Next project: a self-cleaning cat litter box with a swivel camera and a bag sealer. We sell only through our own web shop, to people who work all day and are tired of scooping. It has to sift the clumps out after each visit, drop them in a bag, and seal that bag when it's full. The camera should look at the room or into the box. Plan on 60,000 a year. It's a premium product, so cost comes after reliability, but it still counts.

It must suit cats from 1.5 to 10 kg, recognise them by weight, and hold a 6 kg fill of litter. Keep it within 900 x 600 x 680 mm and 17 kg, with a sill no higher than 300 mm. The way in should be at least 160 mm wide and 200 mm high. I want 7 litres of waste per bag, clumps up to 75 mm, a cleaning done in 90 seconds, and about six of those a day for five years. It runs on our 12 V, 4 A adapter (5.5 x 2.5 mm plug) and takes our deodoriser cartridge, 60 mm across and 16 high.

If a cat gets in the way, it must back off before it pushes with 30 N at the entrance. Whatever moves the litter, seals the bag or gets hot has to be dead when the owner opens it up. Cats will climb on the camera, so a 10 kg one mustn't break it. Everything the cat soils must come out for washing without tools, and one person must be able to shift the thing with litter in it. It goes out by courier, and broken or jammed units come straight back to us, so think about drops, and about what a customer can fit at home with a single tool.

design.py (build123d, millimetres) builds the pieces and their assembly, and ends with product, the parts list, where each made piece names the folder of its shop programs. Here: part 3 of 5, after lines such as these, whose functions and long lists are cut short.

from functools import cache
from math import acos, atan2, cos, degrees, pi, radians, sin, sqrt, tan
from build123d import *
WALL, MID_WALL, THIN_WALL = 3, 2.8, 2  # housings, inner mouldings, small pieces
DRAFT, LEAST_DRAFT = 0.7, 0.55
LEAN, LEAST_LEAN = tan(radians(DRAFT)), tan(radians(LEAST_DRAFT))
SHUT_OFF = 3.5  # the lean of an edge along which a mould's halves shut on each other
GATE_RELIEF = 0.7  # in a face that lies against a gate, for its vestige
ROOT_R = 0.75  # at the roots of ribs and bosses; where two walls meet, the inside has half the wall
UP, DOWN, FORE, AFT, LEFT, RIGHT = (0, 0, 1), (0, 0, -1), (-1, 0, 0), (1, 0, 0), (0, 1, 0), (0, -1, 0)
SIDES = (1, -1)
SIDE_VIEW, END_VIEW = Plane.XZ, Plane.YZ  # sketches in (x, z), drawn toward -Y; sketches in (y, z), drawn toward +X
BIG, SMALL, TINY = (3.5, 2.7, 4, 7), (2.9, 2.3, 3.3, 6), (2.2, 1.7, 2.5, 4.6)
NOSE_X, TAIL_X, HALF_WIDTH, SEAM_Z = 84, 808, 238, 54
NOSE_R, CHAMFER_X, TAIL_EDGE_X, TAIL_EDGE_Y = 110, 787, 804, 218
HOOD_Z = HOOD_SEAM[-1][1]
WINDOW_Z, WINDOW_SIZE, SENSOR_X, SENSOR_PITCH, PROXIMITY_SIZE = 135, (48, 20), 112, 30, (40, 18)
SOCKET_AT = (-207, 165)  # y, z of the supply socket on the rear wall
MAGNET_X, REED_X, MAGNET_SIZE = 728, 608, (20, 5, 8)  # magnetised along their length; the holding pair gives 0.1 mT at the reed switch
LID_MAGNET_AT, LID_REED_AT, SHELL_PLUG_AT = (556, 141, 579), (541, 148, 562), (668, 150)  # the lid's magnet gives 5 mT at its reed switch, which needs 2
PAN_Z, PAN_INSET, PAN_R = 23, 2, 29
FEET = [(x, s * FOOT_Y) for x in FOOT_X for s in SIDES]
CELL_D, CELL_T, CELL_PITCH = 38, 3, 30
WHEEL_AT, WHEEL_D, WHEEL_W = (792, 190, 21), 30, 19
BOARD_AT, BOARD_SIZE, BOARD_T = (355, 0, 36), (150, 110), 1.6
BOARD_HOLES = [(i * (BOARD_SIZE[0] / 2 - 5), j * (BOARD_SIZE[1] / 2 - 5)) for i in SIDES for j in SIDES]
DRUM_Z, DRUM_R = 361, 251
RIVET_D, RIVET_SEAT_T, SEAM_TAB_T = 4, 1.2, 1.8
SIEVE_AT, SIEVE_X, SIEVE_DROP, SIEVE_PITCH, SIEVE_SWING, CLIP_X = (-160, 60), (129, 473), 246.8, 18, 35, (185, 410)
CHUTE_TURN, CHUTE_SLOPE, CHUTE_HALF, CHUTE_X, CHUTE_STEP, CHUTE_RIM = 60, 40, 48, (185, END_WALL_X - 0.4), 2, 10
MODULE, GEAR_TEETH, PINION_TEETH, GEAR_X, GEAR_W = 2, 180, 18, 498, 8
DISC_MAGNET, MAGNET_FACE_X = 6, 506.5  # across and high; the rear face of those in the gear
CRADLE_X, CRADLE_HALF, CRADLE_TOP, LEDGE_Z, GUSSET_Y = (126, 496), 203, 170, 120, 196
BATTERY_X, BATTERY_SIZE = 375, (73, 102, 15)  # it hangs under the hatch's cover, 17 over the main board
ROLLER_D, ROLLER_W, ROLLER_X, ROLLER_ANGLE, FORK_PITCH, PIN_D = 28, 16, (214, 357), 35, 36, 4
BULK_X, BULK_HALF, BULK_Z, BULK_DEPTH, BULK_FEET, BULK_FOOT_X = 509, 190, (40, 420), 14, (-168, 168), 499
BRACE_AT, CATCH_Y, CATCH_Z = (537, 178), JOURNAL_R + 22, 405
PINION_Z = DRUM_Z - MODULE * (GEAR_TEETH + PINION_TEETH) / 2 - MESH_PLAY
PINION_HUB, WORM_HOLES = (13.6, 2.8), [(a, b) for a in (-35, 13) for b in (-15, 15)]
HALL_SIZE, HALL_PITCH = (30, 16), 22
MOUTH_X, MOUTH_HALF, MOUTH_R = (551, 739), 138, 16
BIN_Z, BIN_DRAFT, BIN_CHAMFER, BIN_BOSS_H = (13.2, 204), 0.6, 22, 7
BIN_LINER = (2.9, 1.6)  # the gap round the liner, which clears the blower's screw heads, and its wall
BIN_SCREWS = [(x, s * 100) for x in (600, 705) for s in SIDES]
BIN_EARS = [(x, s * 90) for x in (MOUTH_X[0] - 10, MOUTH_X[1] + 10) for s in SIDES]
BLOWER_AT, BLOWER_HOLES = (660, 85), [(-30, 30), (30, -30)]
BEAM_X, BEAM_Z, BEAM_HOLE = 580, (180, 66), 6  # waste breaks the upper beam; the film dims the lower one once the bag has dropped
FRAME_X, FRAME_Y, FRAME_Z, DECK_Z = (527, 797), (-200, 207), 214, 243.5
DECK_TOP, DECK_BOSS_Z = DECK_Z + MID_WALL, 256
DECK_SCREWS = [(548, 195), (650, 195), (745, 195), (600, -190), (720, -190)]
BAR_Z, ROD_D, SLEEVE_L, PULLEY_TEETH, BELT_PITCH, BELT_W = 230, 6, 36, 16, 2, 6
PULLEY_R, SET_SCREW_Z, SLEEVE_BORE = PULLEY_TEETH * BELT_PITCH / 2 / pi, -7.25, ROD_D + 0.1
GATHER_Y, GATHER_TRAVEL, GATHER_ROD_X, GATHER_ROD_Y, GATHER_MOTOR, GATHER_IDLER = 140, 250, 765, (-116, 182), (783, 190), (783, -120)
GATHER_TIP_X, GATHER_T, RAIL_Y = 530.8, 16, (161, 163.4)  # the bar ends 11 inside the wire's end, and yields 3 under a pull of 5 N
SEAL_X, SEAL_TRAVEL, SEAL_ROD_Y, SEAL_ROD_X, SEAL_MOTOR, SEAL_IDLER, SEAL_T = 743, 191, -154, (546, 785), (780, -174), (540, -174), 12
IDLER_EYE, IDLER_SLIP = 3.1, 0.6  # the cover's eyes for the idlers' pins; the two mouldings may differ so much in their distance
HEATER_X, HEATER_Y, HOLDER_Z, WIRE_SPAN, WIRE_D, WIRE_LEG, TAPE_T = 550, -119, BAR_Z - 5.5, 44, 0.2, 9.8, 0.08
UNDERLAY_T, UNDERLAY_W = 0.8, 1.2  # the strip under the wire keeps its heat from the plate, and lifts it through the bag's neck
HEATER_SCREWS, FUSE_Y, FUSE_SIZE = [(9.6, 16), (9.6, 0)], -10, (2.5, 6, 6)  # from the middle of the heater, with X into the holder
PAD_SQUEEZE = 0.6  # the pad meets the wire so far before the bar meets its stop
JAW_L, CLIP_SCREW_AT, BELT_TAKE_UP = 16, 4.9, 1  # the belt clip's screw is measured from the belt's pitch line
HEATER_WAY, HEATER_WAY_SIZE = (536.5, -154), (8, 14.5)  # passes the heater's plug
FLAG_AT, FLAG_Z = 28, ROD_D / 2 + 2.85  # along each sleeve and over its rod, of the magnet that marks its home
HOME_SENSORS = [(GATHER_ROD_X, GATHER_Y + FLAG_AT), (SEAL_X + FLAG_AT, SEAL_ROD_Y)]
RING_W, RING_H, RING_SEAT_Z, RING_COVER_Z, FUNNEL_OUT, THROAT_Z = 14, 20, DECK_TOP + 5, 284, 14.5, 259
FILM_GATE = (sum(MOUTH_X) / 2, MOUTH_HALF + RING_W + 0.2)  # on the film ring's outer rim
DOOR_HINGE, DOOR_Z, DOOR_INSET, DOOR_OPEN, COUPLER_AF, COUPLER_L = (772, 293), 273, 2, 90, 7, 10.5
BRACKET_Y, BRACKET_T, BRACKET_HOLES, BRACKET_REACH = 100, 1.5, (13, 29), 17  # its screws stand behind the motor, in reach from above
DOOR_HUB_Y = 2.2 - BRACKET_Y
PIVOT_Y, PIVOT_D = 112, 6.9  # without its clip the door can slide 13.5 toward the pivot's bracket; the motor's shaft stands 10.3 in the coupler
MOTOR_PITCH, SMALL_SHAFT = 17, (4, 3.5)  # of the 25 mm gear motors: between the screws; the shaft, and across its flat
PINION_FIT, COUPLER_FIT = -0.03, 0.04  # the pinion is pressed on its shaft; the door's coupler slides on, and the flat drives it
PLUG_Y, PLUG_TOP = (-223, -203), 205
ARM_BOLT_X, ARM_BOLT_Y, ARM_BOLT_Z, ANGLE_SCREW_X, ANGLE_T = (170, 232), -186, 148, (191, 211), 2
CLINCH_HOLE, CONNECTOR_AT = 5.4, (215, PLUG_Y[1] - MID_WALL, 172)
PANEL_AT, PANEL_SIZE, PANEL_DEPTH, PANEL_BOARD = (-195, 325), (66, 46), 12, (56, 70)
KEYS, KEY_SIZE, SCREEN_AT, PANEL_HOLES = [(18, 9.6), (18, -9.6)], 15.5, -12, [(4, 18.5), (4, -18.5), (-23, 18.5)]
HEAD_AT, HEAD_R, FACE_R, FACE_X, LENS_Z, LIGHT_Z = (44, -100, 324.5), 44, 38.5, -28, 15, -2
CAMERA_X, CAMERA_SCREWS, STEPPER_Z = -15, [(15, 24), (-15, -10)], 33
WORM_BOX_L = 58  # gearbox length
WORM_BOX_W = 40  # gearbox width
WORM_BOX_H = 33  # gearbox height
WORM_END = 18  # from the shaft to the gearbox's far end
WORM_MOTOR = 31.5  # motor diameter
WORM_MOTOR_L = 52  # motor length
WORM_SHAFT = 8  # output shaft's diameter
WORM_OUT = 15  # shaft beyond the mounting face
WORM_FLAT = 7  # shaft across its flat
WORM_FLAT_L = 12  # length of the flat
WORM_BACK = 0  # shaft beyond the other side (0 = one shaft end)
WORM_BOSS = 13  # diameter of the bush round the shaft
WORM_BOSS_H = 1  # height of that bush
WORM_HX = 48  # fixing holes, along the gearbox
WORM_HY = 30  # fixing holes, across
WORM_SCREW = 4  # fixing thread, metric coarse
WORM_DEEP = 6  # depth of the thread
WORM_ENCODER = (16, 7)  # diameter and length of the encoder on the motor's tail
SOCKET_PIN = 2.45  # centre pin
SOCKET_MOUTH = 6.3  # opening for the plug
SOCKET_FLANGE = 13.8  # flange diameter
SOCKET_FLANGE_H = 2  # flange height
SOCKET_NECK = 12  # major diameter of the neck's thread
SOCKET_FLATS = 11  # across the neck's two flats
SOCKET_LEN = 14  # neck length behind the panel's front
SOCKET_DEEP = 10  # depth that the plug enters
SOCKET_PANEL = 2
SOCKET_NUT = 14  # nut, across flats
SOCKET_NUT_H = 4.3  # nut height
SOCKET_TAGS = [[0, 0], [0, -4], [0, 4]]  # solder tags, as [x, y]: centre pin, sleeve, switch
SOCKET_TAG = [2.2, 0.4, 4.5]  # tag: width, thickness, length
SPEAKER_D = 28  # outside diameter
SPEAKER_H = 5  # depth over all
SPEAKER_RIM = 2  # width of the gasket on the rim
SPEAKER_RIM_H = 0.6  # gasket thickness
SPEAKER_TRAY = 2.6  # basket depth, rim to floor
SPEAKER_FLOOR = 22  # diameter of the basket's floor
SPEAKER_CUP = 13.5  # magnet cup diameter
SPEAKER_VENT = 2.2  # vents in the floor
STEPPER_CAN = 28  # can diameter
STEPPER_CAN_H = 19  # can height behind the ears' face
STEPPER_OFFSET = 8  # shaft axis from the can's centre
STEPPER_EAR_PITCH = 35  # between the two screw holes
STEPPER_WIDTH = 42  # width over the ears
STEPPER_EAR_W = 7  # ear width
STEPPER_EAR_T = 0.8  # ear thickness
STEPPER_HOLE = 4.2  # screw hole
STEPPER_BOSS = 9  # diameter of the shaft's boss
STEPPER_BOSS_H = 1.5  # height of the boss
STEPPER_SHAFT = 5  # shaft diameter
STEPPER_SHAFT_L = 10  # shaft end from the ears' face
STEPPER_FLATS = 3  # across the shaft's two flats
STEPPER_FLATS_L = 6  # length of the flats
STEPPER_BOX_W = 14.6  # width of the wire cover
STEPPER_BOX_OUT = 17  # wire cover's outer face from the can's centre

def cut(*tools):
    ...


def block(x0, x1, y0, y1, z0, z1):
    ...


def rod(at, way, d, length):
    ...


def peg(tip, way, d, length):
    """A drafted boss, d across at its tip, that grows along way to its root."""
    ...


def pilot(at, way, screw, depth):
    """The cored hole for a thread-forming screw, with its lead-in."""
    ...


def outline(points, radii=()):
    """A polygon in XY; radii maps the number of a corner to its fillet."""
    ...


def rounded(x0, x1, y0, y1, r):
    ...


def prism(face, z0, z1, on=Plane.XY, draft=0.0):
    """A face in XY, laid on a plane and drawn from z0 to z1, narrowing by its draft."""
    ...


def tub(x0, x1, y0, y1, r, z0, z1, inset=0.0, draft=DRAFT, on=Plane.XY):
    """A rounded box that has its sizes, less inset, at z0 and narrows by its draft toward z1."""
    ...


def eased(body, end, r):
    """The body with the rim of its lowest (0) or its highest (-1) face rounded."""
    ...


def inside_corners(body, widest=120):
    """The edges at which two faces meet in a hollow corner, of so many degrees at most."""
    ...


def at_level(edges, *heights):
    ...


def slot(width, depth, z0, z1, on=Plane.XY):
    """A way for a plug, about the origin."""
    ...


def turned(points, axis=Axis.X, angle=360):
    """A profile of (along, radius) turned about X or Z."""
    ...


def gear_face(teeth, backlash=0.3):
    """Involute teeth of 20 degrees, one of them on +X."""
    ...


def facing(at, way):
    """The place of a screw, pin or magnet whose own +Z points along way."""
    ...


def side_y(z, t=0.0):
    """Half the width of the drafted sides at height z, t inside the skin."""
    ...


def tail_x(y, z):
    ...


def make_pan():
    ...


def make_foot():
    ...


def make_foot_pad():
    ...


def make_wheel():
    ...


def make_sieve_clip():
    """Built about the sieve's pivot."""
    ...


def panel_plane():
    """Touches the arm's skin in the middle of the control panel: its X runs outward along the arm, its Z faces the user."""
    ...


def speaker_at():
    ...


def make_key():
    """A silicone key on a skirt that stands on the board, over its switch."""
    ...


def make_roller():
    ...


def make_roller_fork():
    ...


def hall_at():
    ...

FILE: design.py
def d_bore(d, flat, play, z0, z1):
    """For a motor's shaft of d, which measures so much across its flat."""
    return rod((0, 0, z0), UP, d + play, z1 - z0) & block(-d, flat - d / 2 + play / 2, -d, d, z0, z1)


def make_pinion():
    """Sintered, for its flat bears 105 MPa at the current limit. Built along the motor's shaft, from the face toward the motor."""
    with BuildPart() as pinion:
        add(prism(gear_face(PINION_TEETH), 0, GEAR_W))
        add(rod((0, 0, 0), DOWN, *PINION_HUB))
        fillet(pinion.edges().filter_by(GeomType.CIRCLE).sort_by_distance((0, 0, 0))[0], 0.5)
        cut(d_bore(WORM_SHAFT, WORM_FLAT, PINION_FIT, -3, GEAR_W + 1))
    return pinion.part


# ---------------------------------------------------------------- bin, packer and door


def mouth(t, z0, z1, draft=DRAFT):
    """The bag's mouth, t further out."""
    return tub(*MOUTH_X, -MOUTH_HALF, MOUTH_HALF, MOUTH_R, z0, z1, inset=-t, draft=draft)


def bin_body(t=0.0):
    """The bin, t under its skin. A chamfer under its front clears the step in the pan."""
    x, (low, top), reach = MOUTH_X[0] - MID_WALL, BIN_Z, BIN_CHAMFER + t * sqrt(2)
    return mouth(MID_WALL - t, top, low + t, BIN_DRAFT) - prism(outline([(x - 5, low + reach + 5), (x + reach + 5, low - 5), (x - 5, low - 5)]), -200, 200, SIDE_VIEW)


def on_bin(x, z, side):
    """On the outside of the bin's left (1) or right (-1) wall: X runs rearward, Z away from the bin."""
    lean = radians(BIN_DRAFT)
    return Plane((x, side * (MOUTH_HALF + MID_WALL - (BIN_Z[1] - z) * tan(lean)), z), AFT, (0, side * cos(lean), -sin(lean)))


def blower_plane():
    return on_bin(*BLOWER_AT, 1)


def beam_holes(side):
    return [rod(on_bin(BEAM_X, z, side).origin - Vector(0, 5 * side, 0), (0, side, 0), BEAM_HOLE, 7) for z in BEAM_Z]


def blower_openings():
    slots = [block(u - 2, u + 2, -sqrt(24 ** 2 - u * u), sqrt(24 ** 2 - u * u), -5, 2) for u in range(-21, 22, 7)]
    return [Pos(*blower_plane().origin) * Rot(X=-90) * tool for tool in slots + [rod((u, v, -5), UP, SMALL[2] + 0.2, 7) for u, v in BLOWER_HOLES]]


def make_waste_bin():
    """Its floor has no holes: the pan's screws end in blind bosses."""
    low, top = BIN_Z
    with BuildPart() as bin_:
        add(bin_body())
        add(mouth(MID_WALL + 4, top, top - WALL))
        add([tub(x - 7.5, x + 7.5, y - 8, y + 8, 3, top, top - WALL) for x, y in BIN_EARS] + [peg((x, y, top - 11), UP, SMALL[3], 10) for x, y in BIN_EARS])
        cut(bin_body(MID_WALL), *blower_openings(), *beam_holes(1), *beam_holes(-1))
        add([peg((x, y, low + MID_WALL + BIN_BOSS_H), DOWN, BIG[3], BIN_BOSS_H + 1) for x, y in BIN_SCREWS])
        cut(*[pilot((x, y, low), UP, BIG, 7.6) for x, y in BIN_SCREWS], *[pilot((x, y, top), DOWN, SMALL, 9) for x, y in BIN_EARS])
    return bin_.part


def make_bin_liner():
    """Stands on the bin's bosses and lifts out through the packer's mouth. Its rim fills the bin's, so that no film slips in behind it."""
    (low, high), (gap, wall), (x, z) = BIN_Z, BIN_LINER, BLOWER_AT
    floor, top = low + MID_WALL + BIN_BOSS_H, high - 0.4
    level = lambda z0, z1: block(500, 800, -200, 200, z0, z1)
    with BuildPart() as liner:
        add(bin_body(MID_WALL + gap) & level(floor, top))
        add(bin_body(MID_WALL + 0.4) & level(top - wall, top))
        cut(bin_body(MID_WALL + gap + wall) & level(floor + wall, 300))
        cut(*[rod((BEAM_X, -200, h), LEFT, 13, 400) for h in BEAM_Z], prism(rounded(632, 658, 184, 198, 5), -200, 200, SIDE_VIEW))  # for the beams, and for fingers
        cut(*[block(x + u - 2, x + u + 2, 125, 140, z - sqrt(24 ** 2 - u * u), z + sqrt(24 ** 2 - u * u)) for u in range(-21, 22, 7)])  # in front of the blower's inlet
    return liner.part


def motor_slots(x, y, turn):
    """The slots in which a bar's motor is drawn back to tighten its belt."""
    slot = lambda at, d: prism(rounded(at - d / 2 - BELT_TAKE_UP, at + d / 2 + BELT_TAKE_UP, -d / 2, d / 2, d / 2 - 0.1), FRAME_Z, FRAME_Z + MID_WALL)
    return [Pos(x, y) * Rot(Z=turn) * tool for tool in (slot(0, 7.2), *[slot(s * MOTOR_PITCH / 2, 3.3) for s in SIDES])]


def rod_seats():
    """Each end of a guide rod: its place, and the way along the rod toward the bar."""
    return [((GATHER_ROD_X, y), (0, s)) for y, s in zip(GATHER_ROD_Y, SIDES)] + [((x, SEAL_ROD_Y), (s, 0)) for x, s in zip(SEAL_ROD_X, SIDES)]


def at_seat(seat, shape):
    (x, y), (a, b) = seat
    return Pos(x, y) * Rot(Z=degrees(atan2(b, a))) * shape


def ear_wells(t=0.0):
    """The frame's screws lie sunk in these, under the bars."""
    return [peg((x, y, BIN_Z[1] + MID_WALL - t), UP, 6.6 + 1.5 * t, FRAME_Z + 1 - BIN_Z[1] + 2 * (t == 0)) for x, y in BIN_EARS]


def key_notches():
    """A straight key reaches each pulley's set screw through the wall."""
    notch = tub(7, 23, -4, 4, 0, DECK_Z, BAR_Z + SET_SCREW_Z - 3, draft=SHUT_OFF)
    return [Pos(*GATHER_MOTOR) * Rot(Z=90) * notch, Pos(*SEAL_MOTOR) * notch]


def heater_screws():
    return [(HEATER_X - WIRE_D / 2 - u, HEATER_Y - v) for u, v in HEATER_SCREWS]


def seal_rail(z0, z1):
    """Guides the sealing bar's free end."""
    return tub(MOUTH_X[0] - 1, SEAL_X + SEAL_T + 1, *RAIL_Y, 0, z0, z1)


def make_packer_frame():
    floor, rim, r = FRAME_Z + MID_WALL, BIN_Z[1], ROD_D / 2
    with BuildPart() as frame:
        add(eased(tub(*FRAME_X, *FRAME_Y, 14, DECK_Z, FRAME_Z), 0, 1.5 * MID_WALL))
        add(mouth(MID_WALL + 0.3, FRAME_Z + 1, rim))  # skirt on the bin
        fillet(inside_corners(frame.part), MID_WALL / 2)
        cut(eased(tub(*FRAME_X, *FRAME_Y, 14, DECK_Z, floor, inset=MID_WALL), 0, MID_WALL / 2), *key_notches())
        add(ear_wells(MID_WALL))
        add([peg((x, y, DECK_Z), DOWN, SMALL[3], DECK_Z - FRAME_Z - 1) for x, y in DECK_SCREWS])
        add([peg((x, y, HOLDER_Z), DOWN, SMALL[3], 9) for x, y in heater_screws()] + [peg((x, y, BAR_Z - 4.7), DOWN, 7, 10) for x, y in (GATHER_IDLER, SEAL_IDLER)])
        add(seal_rail(floor - 1, BAR_Z - 5.9))
        fillet(at_level(inside_corners(frame.part), floor), ROOT_R)
        for seat in rod_seats():  # an open box holds each end of a rod, which ends the bar's travel
            add(at_seat(seat, tub(-2.4, 6.1, -r - 2.5, r + 2.5, 0, floor - 1, BAR_Z + r - 0.2, draft=LEAST_DRAFT) - tub(-0.1, 3.6, -r - 0.2, r + 0.2, 0, BAR_Z + r + 0.5, floor, draft=LEAST_DRAFT)))
            cut(at_seat(seat, rod((0, 0, BAR_Z), AFT, ROD_D + 0.06, 7).fuse(block(0, 7, -r - 0.03, r + 0.03, BAR_Z, BAR_Z + 5))))
        cut(mouth(0.16, floor, rim), *ear_wells(), *[rod((x, y, rim), UP, SMALL[2], WALL) for x, y in BIN_EARS])
        cut(*[pilot((x, y, DECK_Z), DOWN, SMALL, DECK_Z - floor) for x, y in DECK_SCREWS])
        cut(*[pilot((x, y, HOLDER_Z), DOWN, SMALL, 9) for x, y in heater_screws()], *[rod((x, y, BAR_Z), DOWN, 2.95, BAR_Z - floor) for x, y in (GATHER_IDLER, SEAL_IDLER)])
        cut(*motor_slots(*GATHER_MOTOR, 90), *motor_slots(*SEAL_MOTOR, 0), Pos(*HEATER_WAY) * slot(*HEATER_WAY_SIZE, FRAME_Z, floor))
    return frame.part


def bracket_places():
    """The pivot's bracket and the motor's; both feet point to the right."""
    return [Pos(DOOR_HINGE[0], y, DECK_BOSS_Z) * Rot(Z=180) for y in (PIVOT_Y + BRACKET_T, -BRACKET_Y)]


def bracket_screws(reach=BRACKET_REACH):
    return [tuple((place * Pos(-reach, v)).position)[:2] for place in bracket_places() for v in BRACKET_HOLES]


def home_screws():
    return [(x + s * HALL_PITCH / 2, y) for x, y in HOME_SENSORS for s in SIDES]


def make_packer_cover():
    with BuildPart() as cover:
        add(tub(*FRAME_X, *FRAME_Y, 14, DECK_Z, DECK_TOP))
        add(mouth(RING_W + 2.4, DECK_TOP - 1, RING_SEAT_Z) - mouth(RING_W + 0.5, RING_SEAT_Z, DECK_TOP - 1))  # seat of the film ring
        add([peg((x, y, DECK_BOSS_Z), DOWN, SMALL[3], 11) for x, y in bracket_screws()] + [peg((BRACE_AT[0], s * BRACE_AT[1], DECK_BOSS_Z), DOWN, BIG[3], 11) for s in SIDES])
        add([peg((x, y, DECK_TOP + 4), DOWN, TINY[3], 5) for x, y in home_screws()] + [peg((x, y, DECK_BOSS_Z), DOWN, WALL, 11) for x, y in bracket_screws(-5)])
        add([at_seat(seat, tub(2, 4.4, -2.4, 2.4, 0, DECK_Z + 1, BAR_Z + ROD_D / 2, draft=LEAST_DRAFT)) for seat in rod_seats()])  # fingers that keep the rods down
        add([peg((x, y, BAR_Z + 4.7), UP, d, 10) for (x, y), d in ((GATHER_IDLER, 8), (SEAL_IDLER, 7))])
        add(seal_rail(DECK_Z + 1, BAR_Z + 5.9))
        cut(mouth(0, DECK_Z, DECK_TOP, 0), *[rod((x, y, DECK_Z), UP, SMALL[2], MID_WALL) for x, y in DECK_SCREWS], rod((*SEAL_IDLER, BAR_Z), UP, IDLER_EYE, DECK_Z - BAR_Z))
        with BuildSketch(Plane.XY.offset(BAR_Z)):  # the far pin's eye is a slot toward the first; its flank takes the belt's pull
            with Locations(GATHER_IDLER):
                SlotCenterToCenter(2 * IDLER_SLIP, IDLER_EYE, rotation=degrees(atan2(GATHER_IDLER[1] - SEAL_IDLER[1], GATHER_IDLER[0] - SEAL_IDLER[0])))
        extrude(amount=DECK_Z - BAR_Z, mode=Mode.SUBTRACT)
        cut(*[pilot((x, y, DECK_BOSS_Z), DOWN, SMALL, 10.5) for x, y in bracket_screws()], *[pilot((BRACE_AT[0], s * BRACE_AT[1], DECK_BOSS_Z), DOWN, BIG, 11) for s in SIDES])
        cut(*[pilot((x, y, DECK_TOP + 4), DOWN, TINY, 5.5) for x, y in home_screws()])
    return cover.part


def carriages():
    """For each bar: the plane whose Z runs along its rod, and how far along that plane's X the belt passes."""
    return [(Plane((GATHER_ROD_X, GATHER_Y, BAR_Z), FORE, LEFT), GATHER_ROD_X - GATHER_MOTOR[0] + PULLEY_R), (Plane((SEAL_X, SEAL_ROD_Y, BAR_Z), LEFT, AFT), SEAL_MOTOR[1] + PULLEY_R - SEAL_ROD_Y)]


def sleeve(on, belt):
    """The sleeve that runs on a rod, and beside it the cheek behind the belt and the boss for the belt's clip."""
    way = belt / abs(belt)
    boss = belt + way * CLIP_SCREW_AT
    with BuildPart() as carriage:
        add(peg((0, 0, SLEEVE_L), DOWN, ROD_D + 4.6, SLEEVE_L))
        add([tub(0, boss + way * 1.4, -6, -3.4, 0, 0, JAW_L), tub(-2.6, 2.6, 2, FLAG_Z + 0.25, 0, 0, SLEEVE_L - 4, draft=LEAST_DRAFT)])
        add(tub(belt - way * 0.5, belt - way * 2.9, -5.5, 3.6, 0, 0, JAW_L, draft=LEAST_DRAFT))
        add([peg((boss, 0, JAW_L), DOWN, TINY[3] - 0.1, JAW_L), tub(boss - 1.2, boss + 1.2, -5, -1, 0, 0, JAW_L)])
        cut(rod((0, 0, 0), UP, SLEEVE_BORE, SLEEVE_L), pilot((boss, 0, JAW_L), DOWN, TINY, 9))
    return on * carriage.part


def make_belt_clip():
    """Its seven teeth stand between the belt's, 2 apart as on a GT2 pulley; it is screwed to the bar. The belt's pitch line runs along Z."""
    half = BELT_W / 2 + 0.2
    tooth = prism(outline([(0.3, -0.3), (1.1, -0.45), (1.1, 0.45), (0.3, 0.3)]), 0.2 - half, half - 0.2, SIDE_VIEW)
    with BuildPart() as clip:
        add(tub(-half, half, 0.5, JAW_L + WALL, 0, 1, 2.4, draft=0, on=END_VIEW))
        add(tub(-half, half, JAW_L, JAW_L + WALL, 0, 1, CLIP_SCREW_AT + 2.6, draft=LEAST_DRAFT, on=END_VIEW))
        add([Pos(0, 0, 1.5 + k * BELT_PITCH) * tooth for k in range(7)])
        cut(rod((CLIP_SCREW_AT, 0, JAW_L - 1), UP, TINY[2], WALL + 2))
    return clip.part


def make_gather_bar():
    """Runs along Y; the sealing bar passes through its slot."""
    on, belt = carriages()[0]
    length = GATHER_ROD_X - GATHER_TIP_X
    with BuildPart() as bar:
        add(tub(-3, length, -13, 13, 1.5, 0, GATHER_T, on=on))
        cut(tub(7.1, length - 2.6, -6, 6, 1, GATHER_T, 0, on=on, draft=LEAST_DRAFT, inset=-0.15))
        cut(*[tub(-0.8, length - 2.4, s * 8.2, s * 11, 0, GATHER_T, 2.4, on=on) for s in SIDES], *[tub(-0.8, 4.9, s * 6.6, s * 9, 0, GATHER_T, 2.4, on=on) for s in SIDES])
        add(sleeve(on, belt))
        cut(rod(on.origin, LEFT, SLEEVE_BORE, GATHER_T + 2))
    return bar.part


def make_seal_bar():
    """Runs forward along X, and presses the bag's neck on the hot wire."""
    on, belt = carriages()[1]
    length, pad = RAIL_Y[1] + 5.6 - SEAL_ROD_Y, HEATER_Y - SEAL_ROD_Y
    with BuildPart() as bar:
        add(tub(-3, length, -5.8, 5.8, 1.5, 0, SEAL_T, on=on, draft=LEAST_DRAFT))
        cut(*[tub(a, b, -3.5, 3.5, 1, SEAL_T, 2.5, on=on) for a, b in ((7.5, 70), (72, 155), (157, 240), (242, length - 2.2))])
        fillet(inside_corners(bar.part), ROOT_R)
        add(sleeve(on, belt))
        cut(rod(on.origin, AFT, SLEEVE_BORE, SEAL_T + 2), *[rod(on.origin + Vector(0, pad + s * 15, 0), AFT, 3, 4) for s in SIDES])
    return bar.part


def make_pressure_pad():
    """Its back lies on z = 0; two studs are pressed into the bar."""
    with BuildPart() as pad:
        add(tub(-WIRE_SPAN / 2 - 2, WIRE_SPAN / 2 + 2, -4.5, 4.5, 1.5, 0, SEAL_X - SEAL_TRAVEL - HEATER_X - UNDERLAY_T - TAPE_T + PAD_SQUEEZE))
        add([rod((s * 15, 0, 0), DOWN, 3.4, 3) for s in SIDES])
    return pad.part


def make_heater_holder():
    """Built about the middle of the heater. Its nose enters the gathering bar's slot, so all leads leave at its other end."""
    x, low, top, leg = WIRE_D / 2 + 2, HOLDER_Z - BAR_Z, 5, WIRE_SPAN / 2
    shape = lambda t: outline([(x + t, leg + 4.5 - t), (x + 14 - t, leg + 4.5 - t), (x + 14 - t, -leg - 6), (x + 12 - t * 0.6, -leg - 16 + t * 1.3), (x + 9, -leg - 16 + t * 1.3), (x + t, -leg - 6 + t * 0.4)])
    with BuildPart() as holder:
        add(prism(shape(0), low, top, draft=DRAFT))
        cut(prism(shape(2), top, low + WALL, draft=DRAFT))
        cut(*[tub(x - 2, x + 4, s * (leg - 1.9), s * (leg + 1.9), 0, top, -2) for s in SIDES])  # notches for the wire's legs
        cut(tub(x - 2, x + 4, FUSE_Y - 3.4, FUSE_Y + 3.4, 0, top, low + WALL))  # the thermal fuse lies on the plate
        cut(tub(x + 6.5, x + 11.5, leg, leg + 7, 0, top, -2))  # way for the leads
        cut(*[rod((a, b, low), UP, SMALL[2], WALL) for a, b in HEATER_SCREWS])
    return holder.part


def wire_path():
    """The middle line of the hot wire: its straight lies along Y through the origin, its legs point to +X."""
    with BuildLine() as path:
        FilletPolyline((WIRE_LEG, -WIRE_SPAN / 2), (0, -WIRE_SPAN / 2), (0, WIRE_SPAN / 2), (WIRE_LEG, WIRE_SPAN / 2), radius=1)
    return path.wire()


def make_hot_wire():  # 1.1 ohm of stainless wire between its crimps; it parts the neck and leaves a weld on each side
    with BuildPart() as wire:
        with BuildSketch(Plane((WIRE_LEG, -WIRE_SPAN / 2, 0), z_dir=FORE)):
            Circle(WIRE_D / 2)
        sweep(path=wire_path())
    return wire.part


def make_film_ring():
    top = DECK_TOP + RING_H
    with BuildPart() as ring:
        add(mouth(RING_W + 0.2, top, DECK_TOP))
        cut(mouth(RING_W - 1.4, top, DECK_TOP + 1.6))
        add(mouth(1.8, DECK_TOP + 1, top - 2))
        cut(mouth(0.2, DECK_TOP, top))
    return ring.part


def funnel(t):
    """The 45 degree funnel under the spout, t into its wall."""
    return mouth(FUNNEL_OUT + t * sqrt(2), RING_COVER_Z, RING_COVER_Z - FUNNEL_OUT - 4.2 - t * 0.4, 45)


def make_ring_cover():
    """A funnel from rim to throat, with no ledge on which waste could lie; the door shuts inside it."""
    top = RING_COVER_Z
    with BuildPart() as cover:
        add(mouth(RING_W + 2.7, RING_SEAT_Z, top))
        with BuildPart(mode=Mode.SUBTRACT):
            add(mouth(RING_W + 0.7, RING_SEAT_Z, top - THIN_WALL))
            cut(mouth(-1.8, top, THROAT_Z), funnel(THIN_WALL))
        cut(mouth(-3.7, top, THROAT_Z), funnel(0))
        fillet(inside_corners(cover.part, 140), THIN_WALL / 2)
        x, y = FILM_GATE  # a groove at each end clears the vestige of the film ring's gate, whichever way round it lies
        cut(tub(x - 4, x + 4, -y - 0.5 - GATE_RELIEF, y + 0.5 + GATE_RELIEF, 3, RING_SEAT_Z, DECK_TOP + RING_H + 2) - mouth(RING_W - 3, RING_SEAT_Z - 1, top))
    return cover.part


def hexagon(af):
    return Face(Wire.make_polygon([Vector(af / sqrt(3), 0).rotate(Axis.Z, 60 * k) for k in range(6)]))


COUPLER = Plane((DOOR_HINGE[0], DOOR_HUB_Y, DOOR_HINGE[1]), UP, LEFT).location
DOOR_KNEE = [(MOUTH_X[1] - DOOR_INSET, DOOR_Z), (MOUTH_X[1] - DOOR_INSET + DOOR_HINGE[1] - 5 - DOOR_Z, DOOR_HINGE[1] - 5)]  # the arms' underside rises out of the funnel


def make_door_coupler():
    """Sintered: it bears the 80 MPa on the shaft's flat, and passes the torque to the door at under 10."""
    with BuildPart() as coupler:
        add(prism(hexagon(COUPLER_AF), 0, COUPLER_L))
        cut(d_bore(*SMALL_SHAFT, COUPLER_FIT, -1, COUPLER_L + 1))
    return coupler.part


def make_door_clip():
    """Keeps the door on its motor's shaft. Once it is pulled off by its tab, the door slides free by hand."""
    (x, z), y, length = DOOR_HINGE, BRACKET_Y - 1.5, PIVOT_Y - BRACKET_Y + 0.7
    with BuildPart() as clip:
        add(rod((x, y, z), LEFT, PIVOT_D + 4, length))
        add(block(x - 15, x - 4, y, y + length, z - 1.2, z + 1.2))
        add(rod((x - 15, y, z), LEFT, 4.4, length))
        cut(rod((x, y, z), LEFT, PIVOT_D, length))
        cut(prism(outline([(x, z - 3.1), (x + 1.5, z - 3.1), (x + 7, z - 4.6), (x + 7, z + 4.6), (x + 1.5, z + 3.1), (x, z + 3.1)]), -120, -90, SIDE_VIEW))
    return clip.part


def make_bin_door():
    (x, z), low = DOOR_HINGE, DOOR_Z
    arm = outline([(MOUTH_X[1] - 70, low + 1), (DOOR_KNEE[0][0] - 1, low + 1), *DOOR_KNEE, (x - 3, z - 5), (x - 3, z + 3), (MOUTH_X[1] + 5, z + 3)])
    with BuildPart() as door:
        add(mouth(-DOOR_INSET, low, low + 5.5))
        cut(mouth(-DOOR_INSET - THIN_WALL, low + 5.5, low + THIN_WALL))
        add([prism(arm, -100, 100, SIDE_VIEW) & tub(MOUTH_X[0], x, y - 1.3, y + 1.3, 0, low, z + 4) for y in (-70, 0, 70)])
        add(block(x - 5, x + 2, -BRACKET_Y + 10, BRACKET_Y - 10, z - 1.5, z + 1.5))  # spar
        add(prism(outline([(x - 5.3, z - 5), (x - 2.8, z - 5), (x - 2.6, z), (x - 2.8, z + 3), (x - 5.1, z + 3)]), -BRACKET_Y + 14, BRACKET_Y - 14.6, SIDE_VIEW))
        add([rod((x, BRACKET_Y - 1.5, z), RIGHT, 9, 13), rod((x, DOOR_HUB_Y, z), LEFT, 13, COUPLER_L + 2.7)])
        add(rod((x, BRACKET_Y - 2, z), LEFT, PIVOT_D, PIVOT_Y - BRACKET_Y + 6))  # pivot
        cut(COUPLER * prism(hexagon(COUPLER_AF - 0.06), 0, COUPLER_L), rod((x, PIVOT_Y + 4, z), RIGHT, 3, PIVOT_Y - BRACKET_Y + 16))
    return door.part


def make_door_seal():
    """A root under the door at z = 0, and a thin lip whose edge the funnel's slope bends back by 0.6."""
    ring = lambda inner, outer, z0, z1: mouth(outer, z0, z1, 0) - mouth(inner, z0, z1, 0)
    with BuildPart() as seal:
        add([ring(-9, -6.5, -1.4, 0), ring(-7, FUNNEL_OUT - (RING_COVER_Z - DOOR_Z + 1.4) + 0.6, -1.4, -0.8)])
    return seal.part


def angle_section(t, r, up, along):
    """An angle of sheet in XY: its outer corner is the origin, its legs run along +X and +Y."""
    return outline([(0, 0), (along, 0), (along, t), (t, t), (t, up), (0, up)], {0: r + t, 3: r})


def make_door_bracket():
    """Carries the door's motor, or its pivot. The upright's outer face is y = 0, the foot lies on z = 0."""
    high = DOOR_HINGE[1] - DECK_BOSS_Z
    with BuildPart() as bracket:
        add(prism(angle_section(BRACKET_T, BRACKET_T, high + 14, BRACKET_HOLES[1] + 6), -BRACKET_REACH - 5, 9, END_VIEW))
        cut(rod((0, 0, high), LEFT, 7.2, 2), *[rod((0, 0, high + s * MOTOR_PITCH / 2), LEFT, 3.4, 2) for s in SIDES], *[rod((-BRACKET_REACH, v, 0), UP, 3.4, 2) for v in BRACKET_HOLES])
    return bracket.part


def make_arm_bracket():
    """The steel angle with the four clinch nuts to which the arm's screws go."""
    y, x0, x1 = PLUG_Y[1] - MID_WALL - ANGLE_T, ARM_BOLT_X[0] - 10, ARM_BOLT_X[1] + 10
    with BuildPart() as bracket:
        add(Pos(0, y, LEDGE_Z) * prism(angle_section(ANGLE_T, ANGLE_T, ARM_BOLT_Z - LEDGE_Z + 9, ARM_BOLT_Y + 9 - y), x0, x1, END_VIEW))
        cut(*[rod((x, ARM_BOLT_Y, LEDGE_Z), UP, d, ANGLE_T) for xs, d in ((ARM_BOLT_X, CLINCH_HOLE), (ANGLE_SCREW_X, BIG[2])) for x in xs], *[rod((x, y, ARM_BOLT_Z), LEFT, CLINCH_HOLE, ANGLE_T) for x in ARM_BOLT_X])
    return bracket.part


# ---------------------------------------------------------------- circuit boards, bare


def board(size, holes, d):
    with BuildPart() as pcb:
        with BuildSketch():
            RectangleRounded(*size, 2)
            with Locations(*holes):
                Circle(d / 2, mode=Mode.SUBTRACT)
        extrude(amount=BOARD_T)
    return pcb.part


def make_main_board():
    return board(BOARD_SIZE, BOARD_HOLES, 3.2)


def make_panel_board():
    return board(PANEL_BOARD, PANEL_HOLES, 2.7)


def make_hall_board():
    return board(HALL_SIZE, [(s * HALL_PITCH / 2, 0) for s in SIDES], 2.7)


def make_proximity_board():
    return board(PROXIMITY_SIZE, [(s * SENSOR_PITCH / 2, 0) for s in SIDES], 2.7)


# ---------------------------------------------------------------- bought parts


@cache
def pan_head(d, length):
    """A pan head screw, thread-forming or metric."""
    head, high = 0.95 * d, 0.82 * d
    with BuildPart() as screw:
        add(turned([(-length, 0), (-length, d * 0.1), (-length + 0.8 * d, d / 2), (0, d / 2), (0, head), (high * 0.55, head), (high, head * 0.65), (high, 0)], Axis.Z))
        with Locations((0, 0, high)):
            with PolarLocations(0, 2, angular_range=180):
                Box(d * 0.95, d * 0.22, high * 0.9, mode=Mode.SUBTRACT)
    return screw.part


@cache
def button_head(d, length):
    with BuildPart() as screw:
        add(turned([(-length, 0), (-length, d * 0.39), (-length + d * 0.12, d / 2), (0, d / 2), (0, d * 0.95), (d * 0.08, d * 0.95), (d * 0.22, d * 0.86), (d * 0.55, d * 0.39), (d * 0.55, 0)], Axis.Z))
        with BuildSketch(Plane.XY.offset(d * 0.55)):
            RegularPolygon(d * 0.32, 6, major_radius=False)
        extrude(amount=-d * 0.35, mode=Mode.SUBTRACT)
    return screw.part


@cache
def countersunk(d, length):
    """Its top lies on z = 0."""
    with BuildPart() as screw:
        add(turned([(-length, 0), (-length, d * 0.4), (-length + d * 0.1, d / 2), (-d * 0.62, d / 2), (0, d * 1.12), (0, 0)], Axis.Z))
        with BuildSketch():
            RegularPolygon(d * 0.32, 6, major_radius=False)
        extrude(amount=-d * 0.38, mode=Mode.SUBTRACT)
    return screw.part


@cache
def pin(d, length):
    """A pin, rod or disc magnet. Where a pin is knurled at one end, the knurl is not drawn."""
    with BuildPart() as dowel:
        Cylinder(d / 2, length, align=(Align.CENTER, Align.CENTER, Align.MIN))
        chamfer(dowel.edges().filter_by(GeomType.CIRCLE), min(d / 10, length / 15))
    return dowel.part


@cache
def sleeve_of(outer, inner, length):
    with BuildPart() as ring:
        add(turned([(0, inner / 2), (0, outer / 2), (length, outer / 2), (length, inner / 2)], Axis.Z))
    return ring.part


def make_block_magnet():
    with BuildPart() as magnet:
        Box(*MAGNET_SIZE)
    return magnet.part

def make_reed_switch():
    with BuildPart() as switch:
        Box(*MAGNET_SIZE)
        chamfer(switch.edges().filter_by(Axis.X).group_by(Axis.Y)[-1], 1)
    return switch.part


def make_load_cell():
    """A planar cell: the foot stands under its tongue, its rim is screwed to the pan."""
    with BuildPart() as cell:
        with BuildSketch():
            Circle(CELL_D / 2)
            with BuildSketch(mode=Mode.SUBTRACT):
                Circle(10.5)
                Circle(8.5, mode=Mode.SUBTRACT)
                Rectangle(8, 12, align=(Align.CENTER, Align.MIN), mode=Mode.SUBTRACT)
            with Locations(*[(s * CELL_PITCH / 2, 0) for s in SIDES]):
                Circle(SMALL[2] / 2, mode=Mode.SUBTRACT)
            Circle(1.5, mode=Mode.SUBTRACT)
        extrude(amount=CELL_T)
    return cell.part


def d_shaft(d, flat, low, start, top):
    with BuildPart() as shaft:
        add(rod((0, 0, low), UP, d, top - low))
        chamfer(shaft.edges().filter_by(GeomType.CIRCLE), d / 20)
        cut(block(flat - d / 2, d, -d, d, start, top))
    return shaft.part


@cache
def gear_motor():
    """A 25 mm spur gear motor with an encoder at its tail."""
    with BuildPart() as motor:
        add(turned([(2.5, 0), (2.5, 3.5), (0, 3.5), (0, 12.5), (-21, 12.5), (-21, 12.2), (-52, 12.2), (-52, 4), (-54, 4), (-54, 12), (-55.6, 12), (-55.6, 7), (-60, 7), (-60, 0)], Axis.Z))
        cut(rod((0, 0, 3), DOWN, 4.06, 13), *[rod((s * MOTOR_PITCH / 2, 0, 0), DOWN, 3, 6) for s in SIDES])
    return motor.part


def toothed_wheel(bore, hub):
    """A flanged GT2 wheel about the middle of its teeth; a hub underneath is tapped M3 for a set screw."""
    r = PULLEY_R - 0.254
    with BuildPart() as wheel:
        Cylinder(r, BELT_W + 1)
        with PolarLocations(r - 0.2, PULLEY_TEETH):
            Cylinder(0.55, BELT_W + 1, mode=Mode.SUBTRACT)
        add([rod((0, 0, BELT_W / 2 + 0.5), UP, 13, 1), rod((0, 0, -BELT_W / 2 - 0.5), DOWN, 13, 1 + hub)])
        cut(rod((0, 0, -12), UP, bore, 24))
        if hub:
            cut(rod((0, 0, SET_SCREW_Z), AFT, 3, 7))
    return wheel.part


def set_screw(d, length):
    with BuildPart() as screw:
        add(turned([(-length, 0), (-length, d * 0.38), (-length + d * 0.12, d / 2), (0, d / 2), (0, 0)], Axis.Z))
        with BuildSketch():
            RegularPolygon(d / 4, 6, major_radius=False)
        extrude(amount=-length * 0.39, mode=Mode.SUBTRACT)
    return screw.part


@cache
def clinch_nut():
    with BuildPart() as nut:
        add(turned([(-0.9, 2), (-0.9, CLINCH_HOLE / 2), (0, CLINCH_HOLE / 2), (0, 3.95), (2, 3.95), (2, 2)], Axis.Z))
    return nut.part


def timing_belt(centres):
    """Round two equal wheels, at the origin and along +X."""
    with BuildPart() as belt:
        with BuildSketch():
            with Locations((centres / 2, 0)):
                SlotCenterToCenter(centres, 2 * PULLEY_R + 0.9)
                SlotCenterToCenter(centres, 2 * PULLEY_R - 0.508, mode=Mode.SUBTRACT)
        extrude(amount=BELT_W / 2, both=True)
    return belt.part


def make_ceramic_plate():
    with BuildPart() as plate:
        Box(2, WIRE_SPAN + 8, 10, align=(Align.MIN, Align.CENTER, Align.CENTER))
        cut(*[rod((0, s * (WIRE_SPAN / 2 - 0.2), 0), AFT, 1.8, 2) for s in SIDES])
    return plate.part


def make_wire_underlay():
    with BuildPart() as underlay:
        Box(UNDERLAY_T, WIRE_SPAN - 3, UNDERLAY_W, align=(Align.MAX, Align.CENTER, Align.CENTER))
    return underlay.part


def make_heater_tape():
    """Keeps the wire down on its underlay as it grows, and the film off it."""
    r = WIRE_D / 2
    side = [(-r - UNDERLAY_T, 0.2), (r - UNDERLAY_T, UNDERLAY_W / 2), (r, 2), (r, 4.8)]
    under = [(x, -z) for x, z in side[::-1]] + side
    with BuildPart() as tape:
        add(prism(outline(under + [(x - TAPE_T, z) for x, z in under[::-1]]), -WIRE_SPAN / 2 - 3, WIRE_SPAN / 2 + 3, SIDE_VIEW))
    return tape.part


def make_thermal_fuse():
    with BuildPart() as fuse:
        Box(*FUSE_SIZE, align=(Align.MIN, Align.CENTER, Align.CENTER))
    return fuse.part


def make_beam_sensor():
    """Its rubber nose snaps into the bin's wall, whose outside is z = 0, and seals the hole."""
    r = BEAM_HOLE / 2
    with BuildPart() as sensor:
        add(turned([(-4.2, 0), (-4.2, r - 0.3), (-3.1, r + 0.6), (-MID_WALL, r + 0.6), (-MID_WALL, r + 0.15), (0, r + 0.15), (0, 5), (9, 5), (12, 2), (12, 0)], Axis.Z))
    return sensor.part


def make_push_rivet():
    """With its pin pushed home, which spreads its legs behind the grip."""
    r, grip = RIVET_D / 2 - 0.02, RIVET_SEAT_T + SEAM_TAB_T + 0.03
    with BuildPart() as rivet:
        add(turned([(-grip - 3.5, 0), (-grip - 3.5, 1.6), (-grip - 0.6, r + 0.7), (-grip, r + 0.6), (-grip, r), (0, r), (0, 3.6), (0.5, 3.6), (0.9, 2.6), (0.9, 0)], Axis.Z))
    return rivet.part


def make_blower():
    """Its inlet lies on z = 0; its outlet points along +Y."""
    with BuildPart() as blower:
        with BuildSketch():
            Circle(36)
            with Locations((20, 20)):
                Rectangle(32, 40)
            with Locations(*BLOWER_HOLES):
                Circle(4.5)
            for u, v in BLOWER_HOLES:
                SlotCenterPoint((u * 0.88, v * 0.88), (u, v), 8)
        extrude(amount=25)
        cut(rod((0, 0, 0), UP, 48, 22), block(6, 34, 15, 41, 2, 23), *[rod((u, v, 0), UP, SMALL[1], 25) for u, v in BLOWER_HOLES])
        add(rod((0, 0, 8), UP, 28, 15))  # the impeller's hub
    return blower.part


def make_battery():
    """Two rows of five cells in a sleeve. Its top lies on z = 0."""
    with BuildPart() as battery:
        Box(*BATTERY_SIZE, align=(Align.CENTER, Align.CENTER, Align.MAX))
        fillet(battery.edges().filter_by(Axis.Y), 6)
    return battery.part


def make_screen():
    with BuildPart() as screen:
        Box(27, 24, 2.4, align=(Align.CENTER, Align.CENTER, Align.MIN))
    return screen.part


def make_camera_module():
    """Built about the head's middle: processor and radio board, lens barrel and fill light."""
    with BuildPart() as camera:
        add(tub(-19, 19, -14, 28, 3, CAMERA_X, CAMERA_X + BOARD_T, draft=0, on=END_VIEW))
        add([block(CAMERA_X - 9.7, CAMERA_X, -8.5, 8.5, LENS_Z - 8.5, LENS_Z + 8.5), rod((CAMERA_X, 0, LENS_Z), FORE, 14, 25), rod((CAMERA_X, 0, LIGHT_Z), FORE, 9, 20), rod((CAMERA_X, 0, LIGHT_Z), FORE, 13, 9.7)])
        add(Pos(CAMERA_X - 19, 0, LENS_Z) * Solid.make_sphere(8.4) & block(-60, CAMERA_X - 25, -9, 9, 0, 30))  # front lens
        add(block(CAMERA_X + BOARD_T, CAMERA_X + 4, -9, 9, -4, 16))  # shield can
        cut(*[rod((CAMERA_X, y, z), AFT, TINY[2], BOARD_T) for y, z in CAMERA_SCREWS])
    return camera.part


def o_ring(bore, cord):
    with BuildPart() as ring:
        Torus((bore + cord) / 2, cord / 2)
    return ring.part


def connector_half(length):
    with BuildPart() as housing:
        Box(15, 8, length, align=(Align.CENTER, Align.MAX, Align.MIN))
        chamfer(housing.edges().filter_by(Axis.Z).group_by(Axis.Y)[0], 1.5)
    return housing.part


def make_film_pack():
    """The pleats in the ring."""
    with BuildPart() as film:
        add(mouth(RING_W - 2.2, DECK_TOP + 1.6, DECK_TOP + RING_H - 3, 0))
        cut(mouth(2.2, DECK_TOP, DECK_TOP + RING_H, 0))
    return film.part


def make_deodoriser():
    with BuildPart() as cartridge:
        Cylinder(30, 16, align=(Align.CENTER, Align.CENTER, Align.MAX))
        with Locations((0, 0, -16)):
            with PolarLocations(18, 12):
                Box(14, 2.5, 3, mode=Mode.SUBTRACT)
    return cartridge.part


# ---------------------------------------------------------------- units as sold


def make_worm_gearbox():
    mid = WORM_END - WORM_BOX_L / 2
    with BuildPart() as gearbox:
        with Locations((mid, 0, -WORM_BOX_H / 2)):
            Box(WORM_BOX_L, WORM_BOX_W, WORM_BOX_H)
        fillet(gearbox.edges().filter_by(Axis.Z), 3)
        with BuildSketch(Plane.XY.offset(-2)):
            with Locations((mid, 0)):
                RectangleRounded(WORM_BOX_L, WORM_BOX_W, 3)
                RectangleRounded(WORM_BOX_L - 0.8, WORM_BOX_W - 0.8, 2.6, mode=Mode.SUBTRACT)
        extrude(amount=-0.4, mode=Mode.SUBTRACT)  # the joint under the cover plate
        with Locations((0, 0, WORM_BOSS_H / 2)):
            Cylinder(WORM_BOSS / 2, WORM_BOSS_H)
        with Locations((0, 0, -WORM_BOX_H / 2)):
            Cylinder(WORM_SHAFT / 2 + 0.05, 2 * WORM_BOX_H, mode=Mode.SUBTRACT)
        with Locations(*[(mid + x * WORM_HX / 2, y * WORM_HY / 2, -WORM_DEEP / 2) for x in (-1, 1) for y in (-1, 1)]):
            Cylinder(WORM_SCREW / 2, WORM_DEEP, mode=Mode.SUBTRACT)
    return gearbox.part


def make_worm_motor():
    back = WORM_END - WORM_BOX_L - WORM_MOTOR_L
    with BuildPart() as motor:
        with Locations(Location((back + WORM_MOTOR_L / 2, 0, -WORM_BOX_H / 2), (0, 90, 0))):
            Cylinder(WORM_MOTOR / 2, WORM_MOTOR_L)
        fillet(motor.faces().sort_by(Axis.X)[0].edges(), 1.5)
        with Locations(Location((back - 1.2, 0, -WORM_BOX_H / 2), (0, 90, 0))):
            Cylinder(WORM_MOTOR * 0.2, 2.4)  # the rear bearing
    return motor.part


def make_worm_tags():
    back = WORM_END - WORM_BOX_L - WORM_MOTOR_L
    with BuildPart() as tags:
        with Locations((back - 4, WORM_MOTOR * 0.33, -WORM_BOX_H / 2), (back - 4, -WORM_MOTOR * 0.33, -WORM_BOX_H / 2)):
            Box(8, 0.5, 2.8)
            Cylinder(0.6, 3, rotation=(90, 0, 0), mode=Mode.SUBTRACT)
    return tags.part


def make_worm_encoder():
    with BuildPart() as encoder:
        add(rod((WORM_END - WORM_BOX_L - WORM_MOTOR_L - 2.4, 0, -WORM_BOX_H / 2), FORE, *WORM_ENCODER))
    return encoder.part


def make_worm_shaft():
    with BuildPart() as shaft:
        with Locations((0, 0, (WORM_OUT - WORM_BOX_H - WORM_BACK) / 2)):
            Cylinder(WORM_SHAFT / 2, WORM_OUT + WORM_BOX_H + WORM_BACK)
        chamfer(shaft.edges().filter_by(GeomType.CIRCLE), 0.4)
        with Locations((WORM_FLAT, 0, WORM_OUT - WORM_FLAT_L / 2)):
            Box(WORM_SHAFT, WORM_SHAFT, WORM_FLAT_L, mode=Mode.SUBTRACT)
        if WORM_BACK:
            with Locations((WORM_FLAT, 0, WORM_FLAT_L / 2 - WORM_BOX_H - WORM_BACK)):
                Box(WORM_SHAFT, WORM_SHAFT, WORM_FLAT_L, mode=Mode.SUBTRACT)
    return shaft.part


def make_socket_body():
    with BuildPart() as body:
        Cylinder(SOCKET_NECK / 2, SOCKET_LEN, align=(Align.CENTER, Align.CENTER, Align.MAX))
        Box(SOCKET_NECK, SOCKET_FLATS, 2 * SOCKET_LEN, mode=Mode.INTERSECT)  # two flats keep it from turning
        Cylinder(SOCKET_FLANGE / 2, SOCKET_FLANGE_H, align=(Align.CENTER, Align.CENTER, Align.MIN))
        chamfer(body.edges().group_by(Axis.Z)[-1], 0.5)
        with Locations((0, 0, SOCKET_FLANGE_H)):
            Cylinder(SOCKET_MOUTH / 2, SOCKET_DEEP, align=(Align.CENTER, Align.CENTER, Align.MAX), mode=Mode.SUBTRACT)
    return body.part


def make_socket_metal():
    wide, thick, long = SOCKET_TAG
    with BuildPart() as metal:
        with Locations((0, 0, SOCKET_FLANGE_H - SOCKET_DEEP)):
            Cylinder(SOCKET_PIN / 2, SOCKET_DEEP - 1, align=(Align.CENTER, Align.CENTER, Align.MIN))
        fillet(metal.edges().group_by(Axis.Z)[-1], 0.3 * SOCKET_PIN)
        for x, y in SOCKET_TAGS:
            with Locations((x, y, -SOCKET_LEN - long / 2)):
                Box(wide, thick, long)
            with Locations(Location((x, y, -SOCKET_LEN - 0.65 * long), (90, 0, 0))):
                Cylinder(0.28 * wide, 2, mode=Mode.SUBTRACT)  # wire eye
    return metal.part


def make_socket_nut():
    with BuildPart() as nut:
        with BuildSketch(Plane.XY.offset(-SOCKET_PANEL)):
            RegularPolygon(SOCKET_NUT / 2, 6, major_radius=False, rotation=30)
            Circle(SOCKET_NECK / 2 + 0.02, mode=Mode.SUBTRACT)
        extrude(amount=-SOCKET_NUT_H)
    return nut.part


def make_speaker_basket():
    a, b, g = SPEAKER_D / 2 - SPEAKER_RIM - 0.8, SPEAKER_FLOOR / 2, -SPEAKER_RIM_H
    with BuildPart() as basket:
        with BuildSketch(Plane.XZ):  # 0.5 mm sheet, pressed to a tray with a flat rim
            with BuildLine():
                Polyline((0, -SPEAKER_TRAY), (b, -SPEAKER_TRAY), (a, g), (SPEAKER_D / 2, g), (SPEAKER_D / 2, g - 0.5), (a + 0.5, g - 0.5), (b + 0.4, -SPEAKER_TRAY - 0.5), (0, -SPEAKER_TRAY - 0.5), close=True)
            make_face()
        revolve(axis=Axis.Z)
        with PolarLocations((SPEAKER_CUP + SPEAKER_FLOOR) / 4, 6):
            Cylinder(SPEAKER_VENT / 2, 100, mode=Mode.SUBTRACT)
        with Locations((0, 0, -SPEAKER_H)):
            Cylinder(SPEAKER_CUP / 2, SPEAKER_H - SPEAKER_TRAY, align=(Align.CENTER, Align.CENTER, Align.MIN))  # the magnet in its cup
        fillet(basket.edges().group_by(Axis.Z)[0], 0.5)
    return basket.part


def make_speaker_cone():
    a, g, c = SPEAKER_D / 2 - SPEAKER_RIM, -SPEAKER_RIM_H, SPEAKER_CUP * 0.36
    roll, low = 0.07 * SPEAKER_D, -SPEAKER_TRAY + 0.6
    with BuildPart() as cone:
        with BuildSketch(Plane.XZ):  # rim, roll, cone and dome: one curve drawn twice, 0.25 mm apart
            with BuildLine():
                for up in (0, 0.25):
                    Line((a - 0.02, g + up), (a - 0.8, g + up))
                    ThreePointArc((a - 0.8, g + up), (a - 0.8 - roll / 2, g + up + 0.1 * roll), (a - 0.8 - roll, g + up))
                    Line((a - 0.8 - roll, g + up), (c, low + up))
                    ThreePointArc((c, low + up), (c / 2, low + up + 0.19 * c), (0, low + up + 0.25 * c))
                Line((a - 0.02, g), (a - 0.02, g + 0.25))
                Line((0, low + 0.25 * c), (0, low + 0.25 * c + 0.25))
            make_face()
        revolve(axis=Axis.Z)
    return cone.part


def make_speaker_gasket():
    with BuildPart() as gasket:
        Cylinder(SPEAKER_D / 2, SPEAKER_RIM_H, align=(Align.CENTER, Align.CENTER, Align.MAX))
        Cylinder(SPEAKER_D / 2 - SPEAKER_RIM, SPEAKER_RIM_H, align=(Align.CENTER, Align.CENTER, Align.MAX), mode=Mode.SUBTRACT)
    return gasket.part


def make_speaker_terminals():
    wide = (SPEAKER_FLOOR - SPEAKER_CUP) / 2 - 0.6
    with BuildPart() as terminals:
        with Locations((0, -(SPEAKER_FLOOR + SPEAKER_CUP) / 4, -SPEAKER_TRAY - 0.5)):
            Box(SPEAKER_CUP * 0.38, wide, 0.6, align=(Align.CENTER, Align.CENTER, Align.MAX))
        with Locations((-SPEAKER_CUP * 0.1, -(SPEAKER_FLOOR + SPEAKER_CUP) / 4, -SPEAKER_TRAY - 1.1), (SPEAKER_CUP * 0.1, -(SPEAKER_FLOOR + SPEAKER_CUP) / 4, -SPEAKER_TRAY - 1.1)):
            Cylinder(min(wide, SPEAKER_CUP * 0.2) * 0.4, 0.2, align=(Align.CENTER, Align.CENTER, Align.MAX))  # solder
    return terminals.part


def make_stepper_motor():
    with BuildPart() as motor:
        with Locations((0, -STEPPER_OFFSET, -STEPPER_CAN_H)):
            Cylinder(STEPPER_CAN / 2, STEPPER_CAN_H, align=(Align.CENTER, Align.CENTER, Align.MIN))
        fillet(motor.edges().group_by(Axis.Z)[0], 0.8)
        with BuildSketch(Plane.XY.offset(-STEPPER_EAR_T)):
            with Locations((0, -STEPPER_OFFSET)):
                SlotOverall(STEPPER_WIDTH, STEPPER_EAR_W)
        extrude(amount=STEPPER_EAR_T)
        Cylinder(STEPPER_BOSS / 2, STEPPER_BOSS_H, align=(Align.CENTER, Align.CENTER, Align.MIN))
        with Locations((-STEPPER_EAR_PITCH / 2, -STEPPER_OFFSET, 0), (STEPPER_EAR_PITCH / 2, -STEPPER_OFFSET, 0)):
            Cylinder(STEPPER_HOLE / 2, 4 * STEPPER_EAR_T, mode=Mode.SUBTRACT)
        Cylinder(STEPPER_SHAFT / 2 + 0.05, 12, mode=Mode.SUBTRACT)  # the shaft's bearing
    return motor.part


def make_stepper_cover():
    with BuildPart() as cover:
        with Locations((0, -STEPPER_OFFSET - STEPPER_BOX_OUT, -STEPPER_CAN_H + 1)):
            Box(STEPPER_BOX_W, STEPPER_BOX_OUT, STEPPER_CAN_H - 2.5, align=(Align.CENTER, Align.MIN, Align.MIN))
        fillet(cover.edges().filter_by(Axis.Z), 1)
        with Locations((0, -STEPPER_OFFSET, -STEPPER_CAN_H / 2)):
            Cylinder(STEPPER_CAN / 2, STEPPER_CAN_H, mode=Mode.SUBTRACT)  # hugs the can
    return cover.part


def make_stepper_shaft():
    with BuildPart() as shaft:
        with Locations((0, 0, -5.5)):
            Cylinder(STEPPER_SHAFT / 2, STEPPER_SHAFT_L + 5.5, align=(Align.CENTER, Align.CENTER, Align.MIN))
        with Locations((0, STEPPER_FLATS / 2, STEPPER_SHAFT_L - STEPPER_FLATS_L)):
            Box(STEPPER_SHAFT, STEPPER_SHAFT, STEPPER_FLATS_L, align=(Align.CENTER, Align.MIN, Align.MIN), mode=Mode.SUBTRACT)
        with Locations((0, -STEPPER_FLATS / 2, STEPPER_SHAFT_L - STEPPER_FLATS_L)):
            Box(STEPPER_SHAFT, STEPPER_SHAFT, STEPPER_FLATS_L, align=(Align.CENTER, Align.MAX, Align.MIN), mode=Mode.SUBTRACT)
    return shaft.part


# ---------------------------------------------------------------- places

DRUM, HEAD, PANEL = Pos(0, 0, DRUM_Z), Pos(*HEAD_AT), panel_plane().location
SIEVE = DRUM * Pos(0, *SIEVE_AT)
WORM = Plane((BULK_X + WALL, 0, PINION_Z), LEFT, FORE).location
SPOUT = DRUM * Rot(X=-CHUTE_TURN)
BAR_MOTORS = [Pos(*GATHER_MOTOR, FRAME_Z) * Rot(Z=90), Pos(*SEAL_MOTOR, FRAME_Z)]
DOOR_MOTOR = Plane((DOOR_HINGE[0], -BRACKET_Y - BRACKET_T, DOOR_HINGE[1]), UP, LEFT).location
STEPPER = HEAD * Pos(0, 0, STEPPER_Z) * Rot(Z=90)
HEATER = Pos(HEATER_X - WIRE_D / 2, HEATER_Y, BAR_Z) * Rot(Z=180)
BEAMS = [on_bin(BEAM_X, z, s).location for s in SIDES for z in BEAM_Z]
SHELL_PLUG = Pos(SHELL_PLUG_AT[0], -side_y(SHELL_PLUG_AT[1], WALL), SHELL_PLUG_AT[1]) * Rot(X=-DRAFT) * Rot(Z=180)
LID_REED = Pos(*LID_REED_AT) * Pos(0, 0, -0.1 - (LID_REED_AT[0] - BULK_X - 1) * LEAST_LEAN) * Rot(Y=LEAST_DRAFT) * Rot(Z=90) * Rot(X=90) * Pos(0, MAGNET_SIZE[1] / 2)
SOCKET = facing((tail_x(*SOCKET_AT), *SOCKET_AT), (1, 2 * (TAIL_X - TAIL_EDGE_X) * SOCKET_AT[0] / TAIL_EDGE_Y ** 2, LEAN))
SPEAKER = Plane(speaker_at(), FORE, RIGHT).location
HALL = Plane(hall_at(), LEFT, AFT).location
HALL_PLACES = [*[Pos(x, y, DECK_TOP + 4) * Rot(Z=180 * (y > 0)) for x, y in HOME_SENSORS], HALL]
BELT_CLIPS = [on.location * Pos(belt, 0) * Rot(Z=180 * (belt < 0)) for on, belt in carriages()]
PROXIMITY = Plane((SENSOR_X + BOARD_T, 0, WINDOW_Z), RIGHT, FORE).location


def on_side_wall(x, side, level):
    """A block on the inside of a side wall, just above (1) or below (-1) the hood's joint."""
    return Pos(x, side * side_y(HOOD_Z, WALL), HOOD_Z) * Rot(X=side * DRAFT) * Pos(0, -side * MAGNET_SIZE[1] / 2, level * MAGNET_SIZE[2] / 2)


def plug_at(size, way, along):
    """The mouth of a plug on the edge of a board."""
    return (way[0] * size[0] / 2, along) if way[0] else (along, way[1] * size[1] / 2)


def one(*names):
    return [f"{name}-1" for name in names]


def copies(name, count, first=1):
    return [f"{name}-{k}" for k in range(first, first + count)]


if __name__ == "__main__":
    foot, foot_pad, load_cell, wheel, roller, fork = make_foot(), make_foot_pad(), make_load_cell(), make_wheel(), make_roller(), make_roller_fork()
    clip, key, hall, bracket, magnet = make_sieve_clip(), make_key(), make_hall_board(), make_door_bracket(), make_block_magnet()
    motor_shaft, pulley, idler = d_shaft(*SMALL_SHAFT, -10, 2.8, 14), toothed_wheel(4.02, 5.5), toothed_wheel(3.06, 0)
    belt_clip, disc_magnet, reed, beam_sensor, rivet = make_belt_clip(), pin(DISC_MAGNET, DISC_MAGNET), make_reed_switch(), make_beam_sensor(), make_push_rivet()
    assembly = Compound(children=[
        Location() * make_pan(),  # Pan-1
        *[Pos(x, y, PAN_Z - CELL_T) * Rot(Z=180 * (y > 0)) * load_cell for x, y in FEET],  # Load cell
        *[facing((x + s * CELL_PITCH / 2, y, PAN_Z - CELL_T), DOWN) * pan_head(2.9, 9.5) for x, y in FEET for s in SIDES],  # Cell screw
        *[Pos(x, y) * foot for x, y in FEET],  # Foot
        *[facing((x, y, PAN_Z - CELL_T - 3), DOWN) * button_head(3, 6) for x, y in FEET],  # Foot screw
        *[Pos(x, y) * foot_pad for x, y in FEET],  # Foot pad
        *[facing((WHEEL_AT[0], s * WHEEL_AT[1], WHEEL_AT[2]), LEFT) * wheel for s in SIDES],  # Wheel
        *[facing((WHEEL_AT[0], s * (WHEEL_AT[1] - 14.5), WHEEL_AT[2]), (0, s, 0)) * pin(PIN_D, 28) for s in SIDES],  # Wheel axle
        Pos(*BOARD_AT) * make_main_board(),  # Main board-1
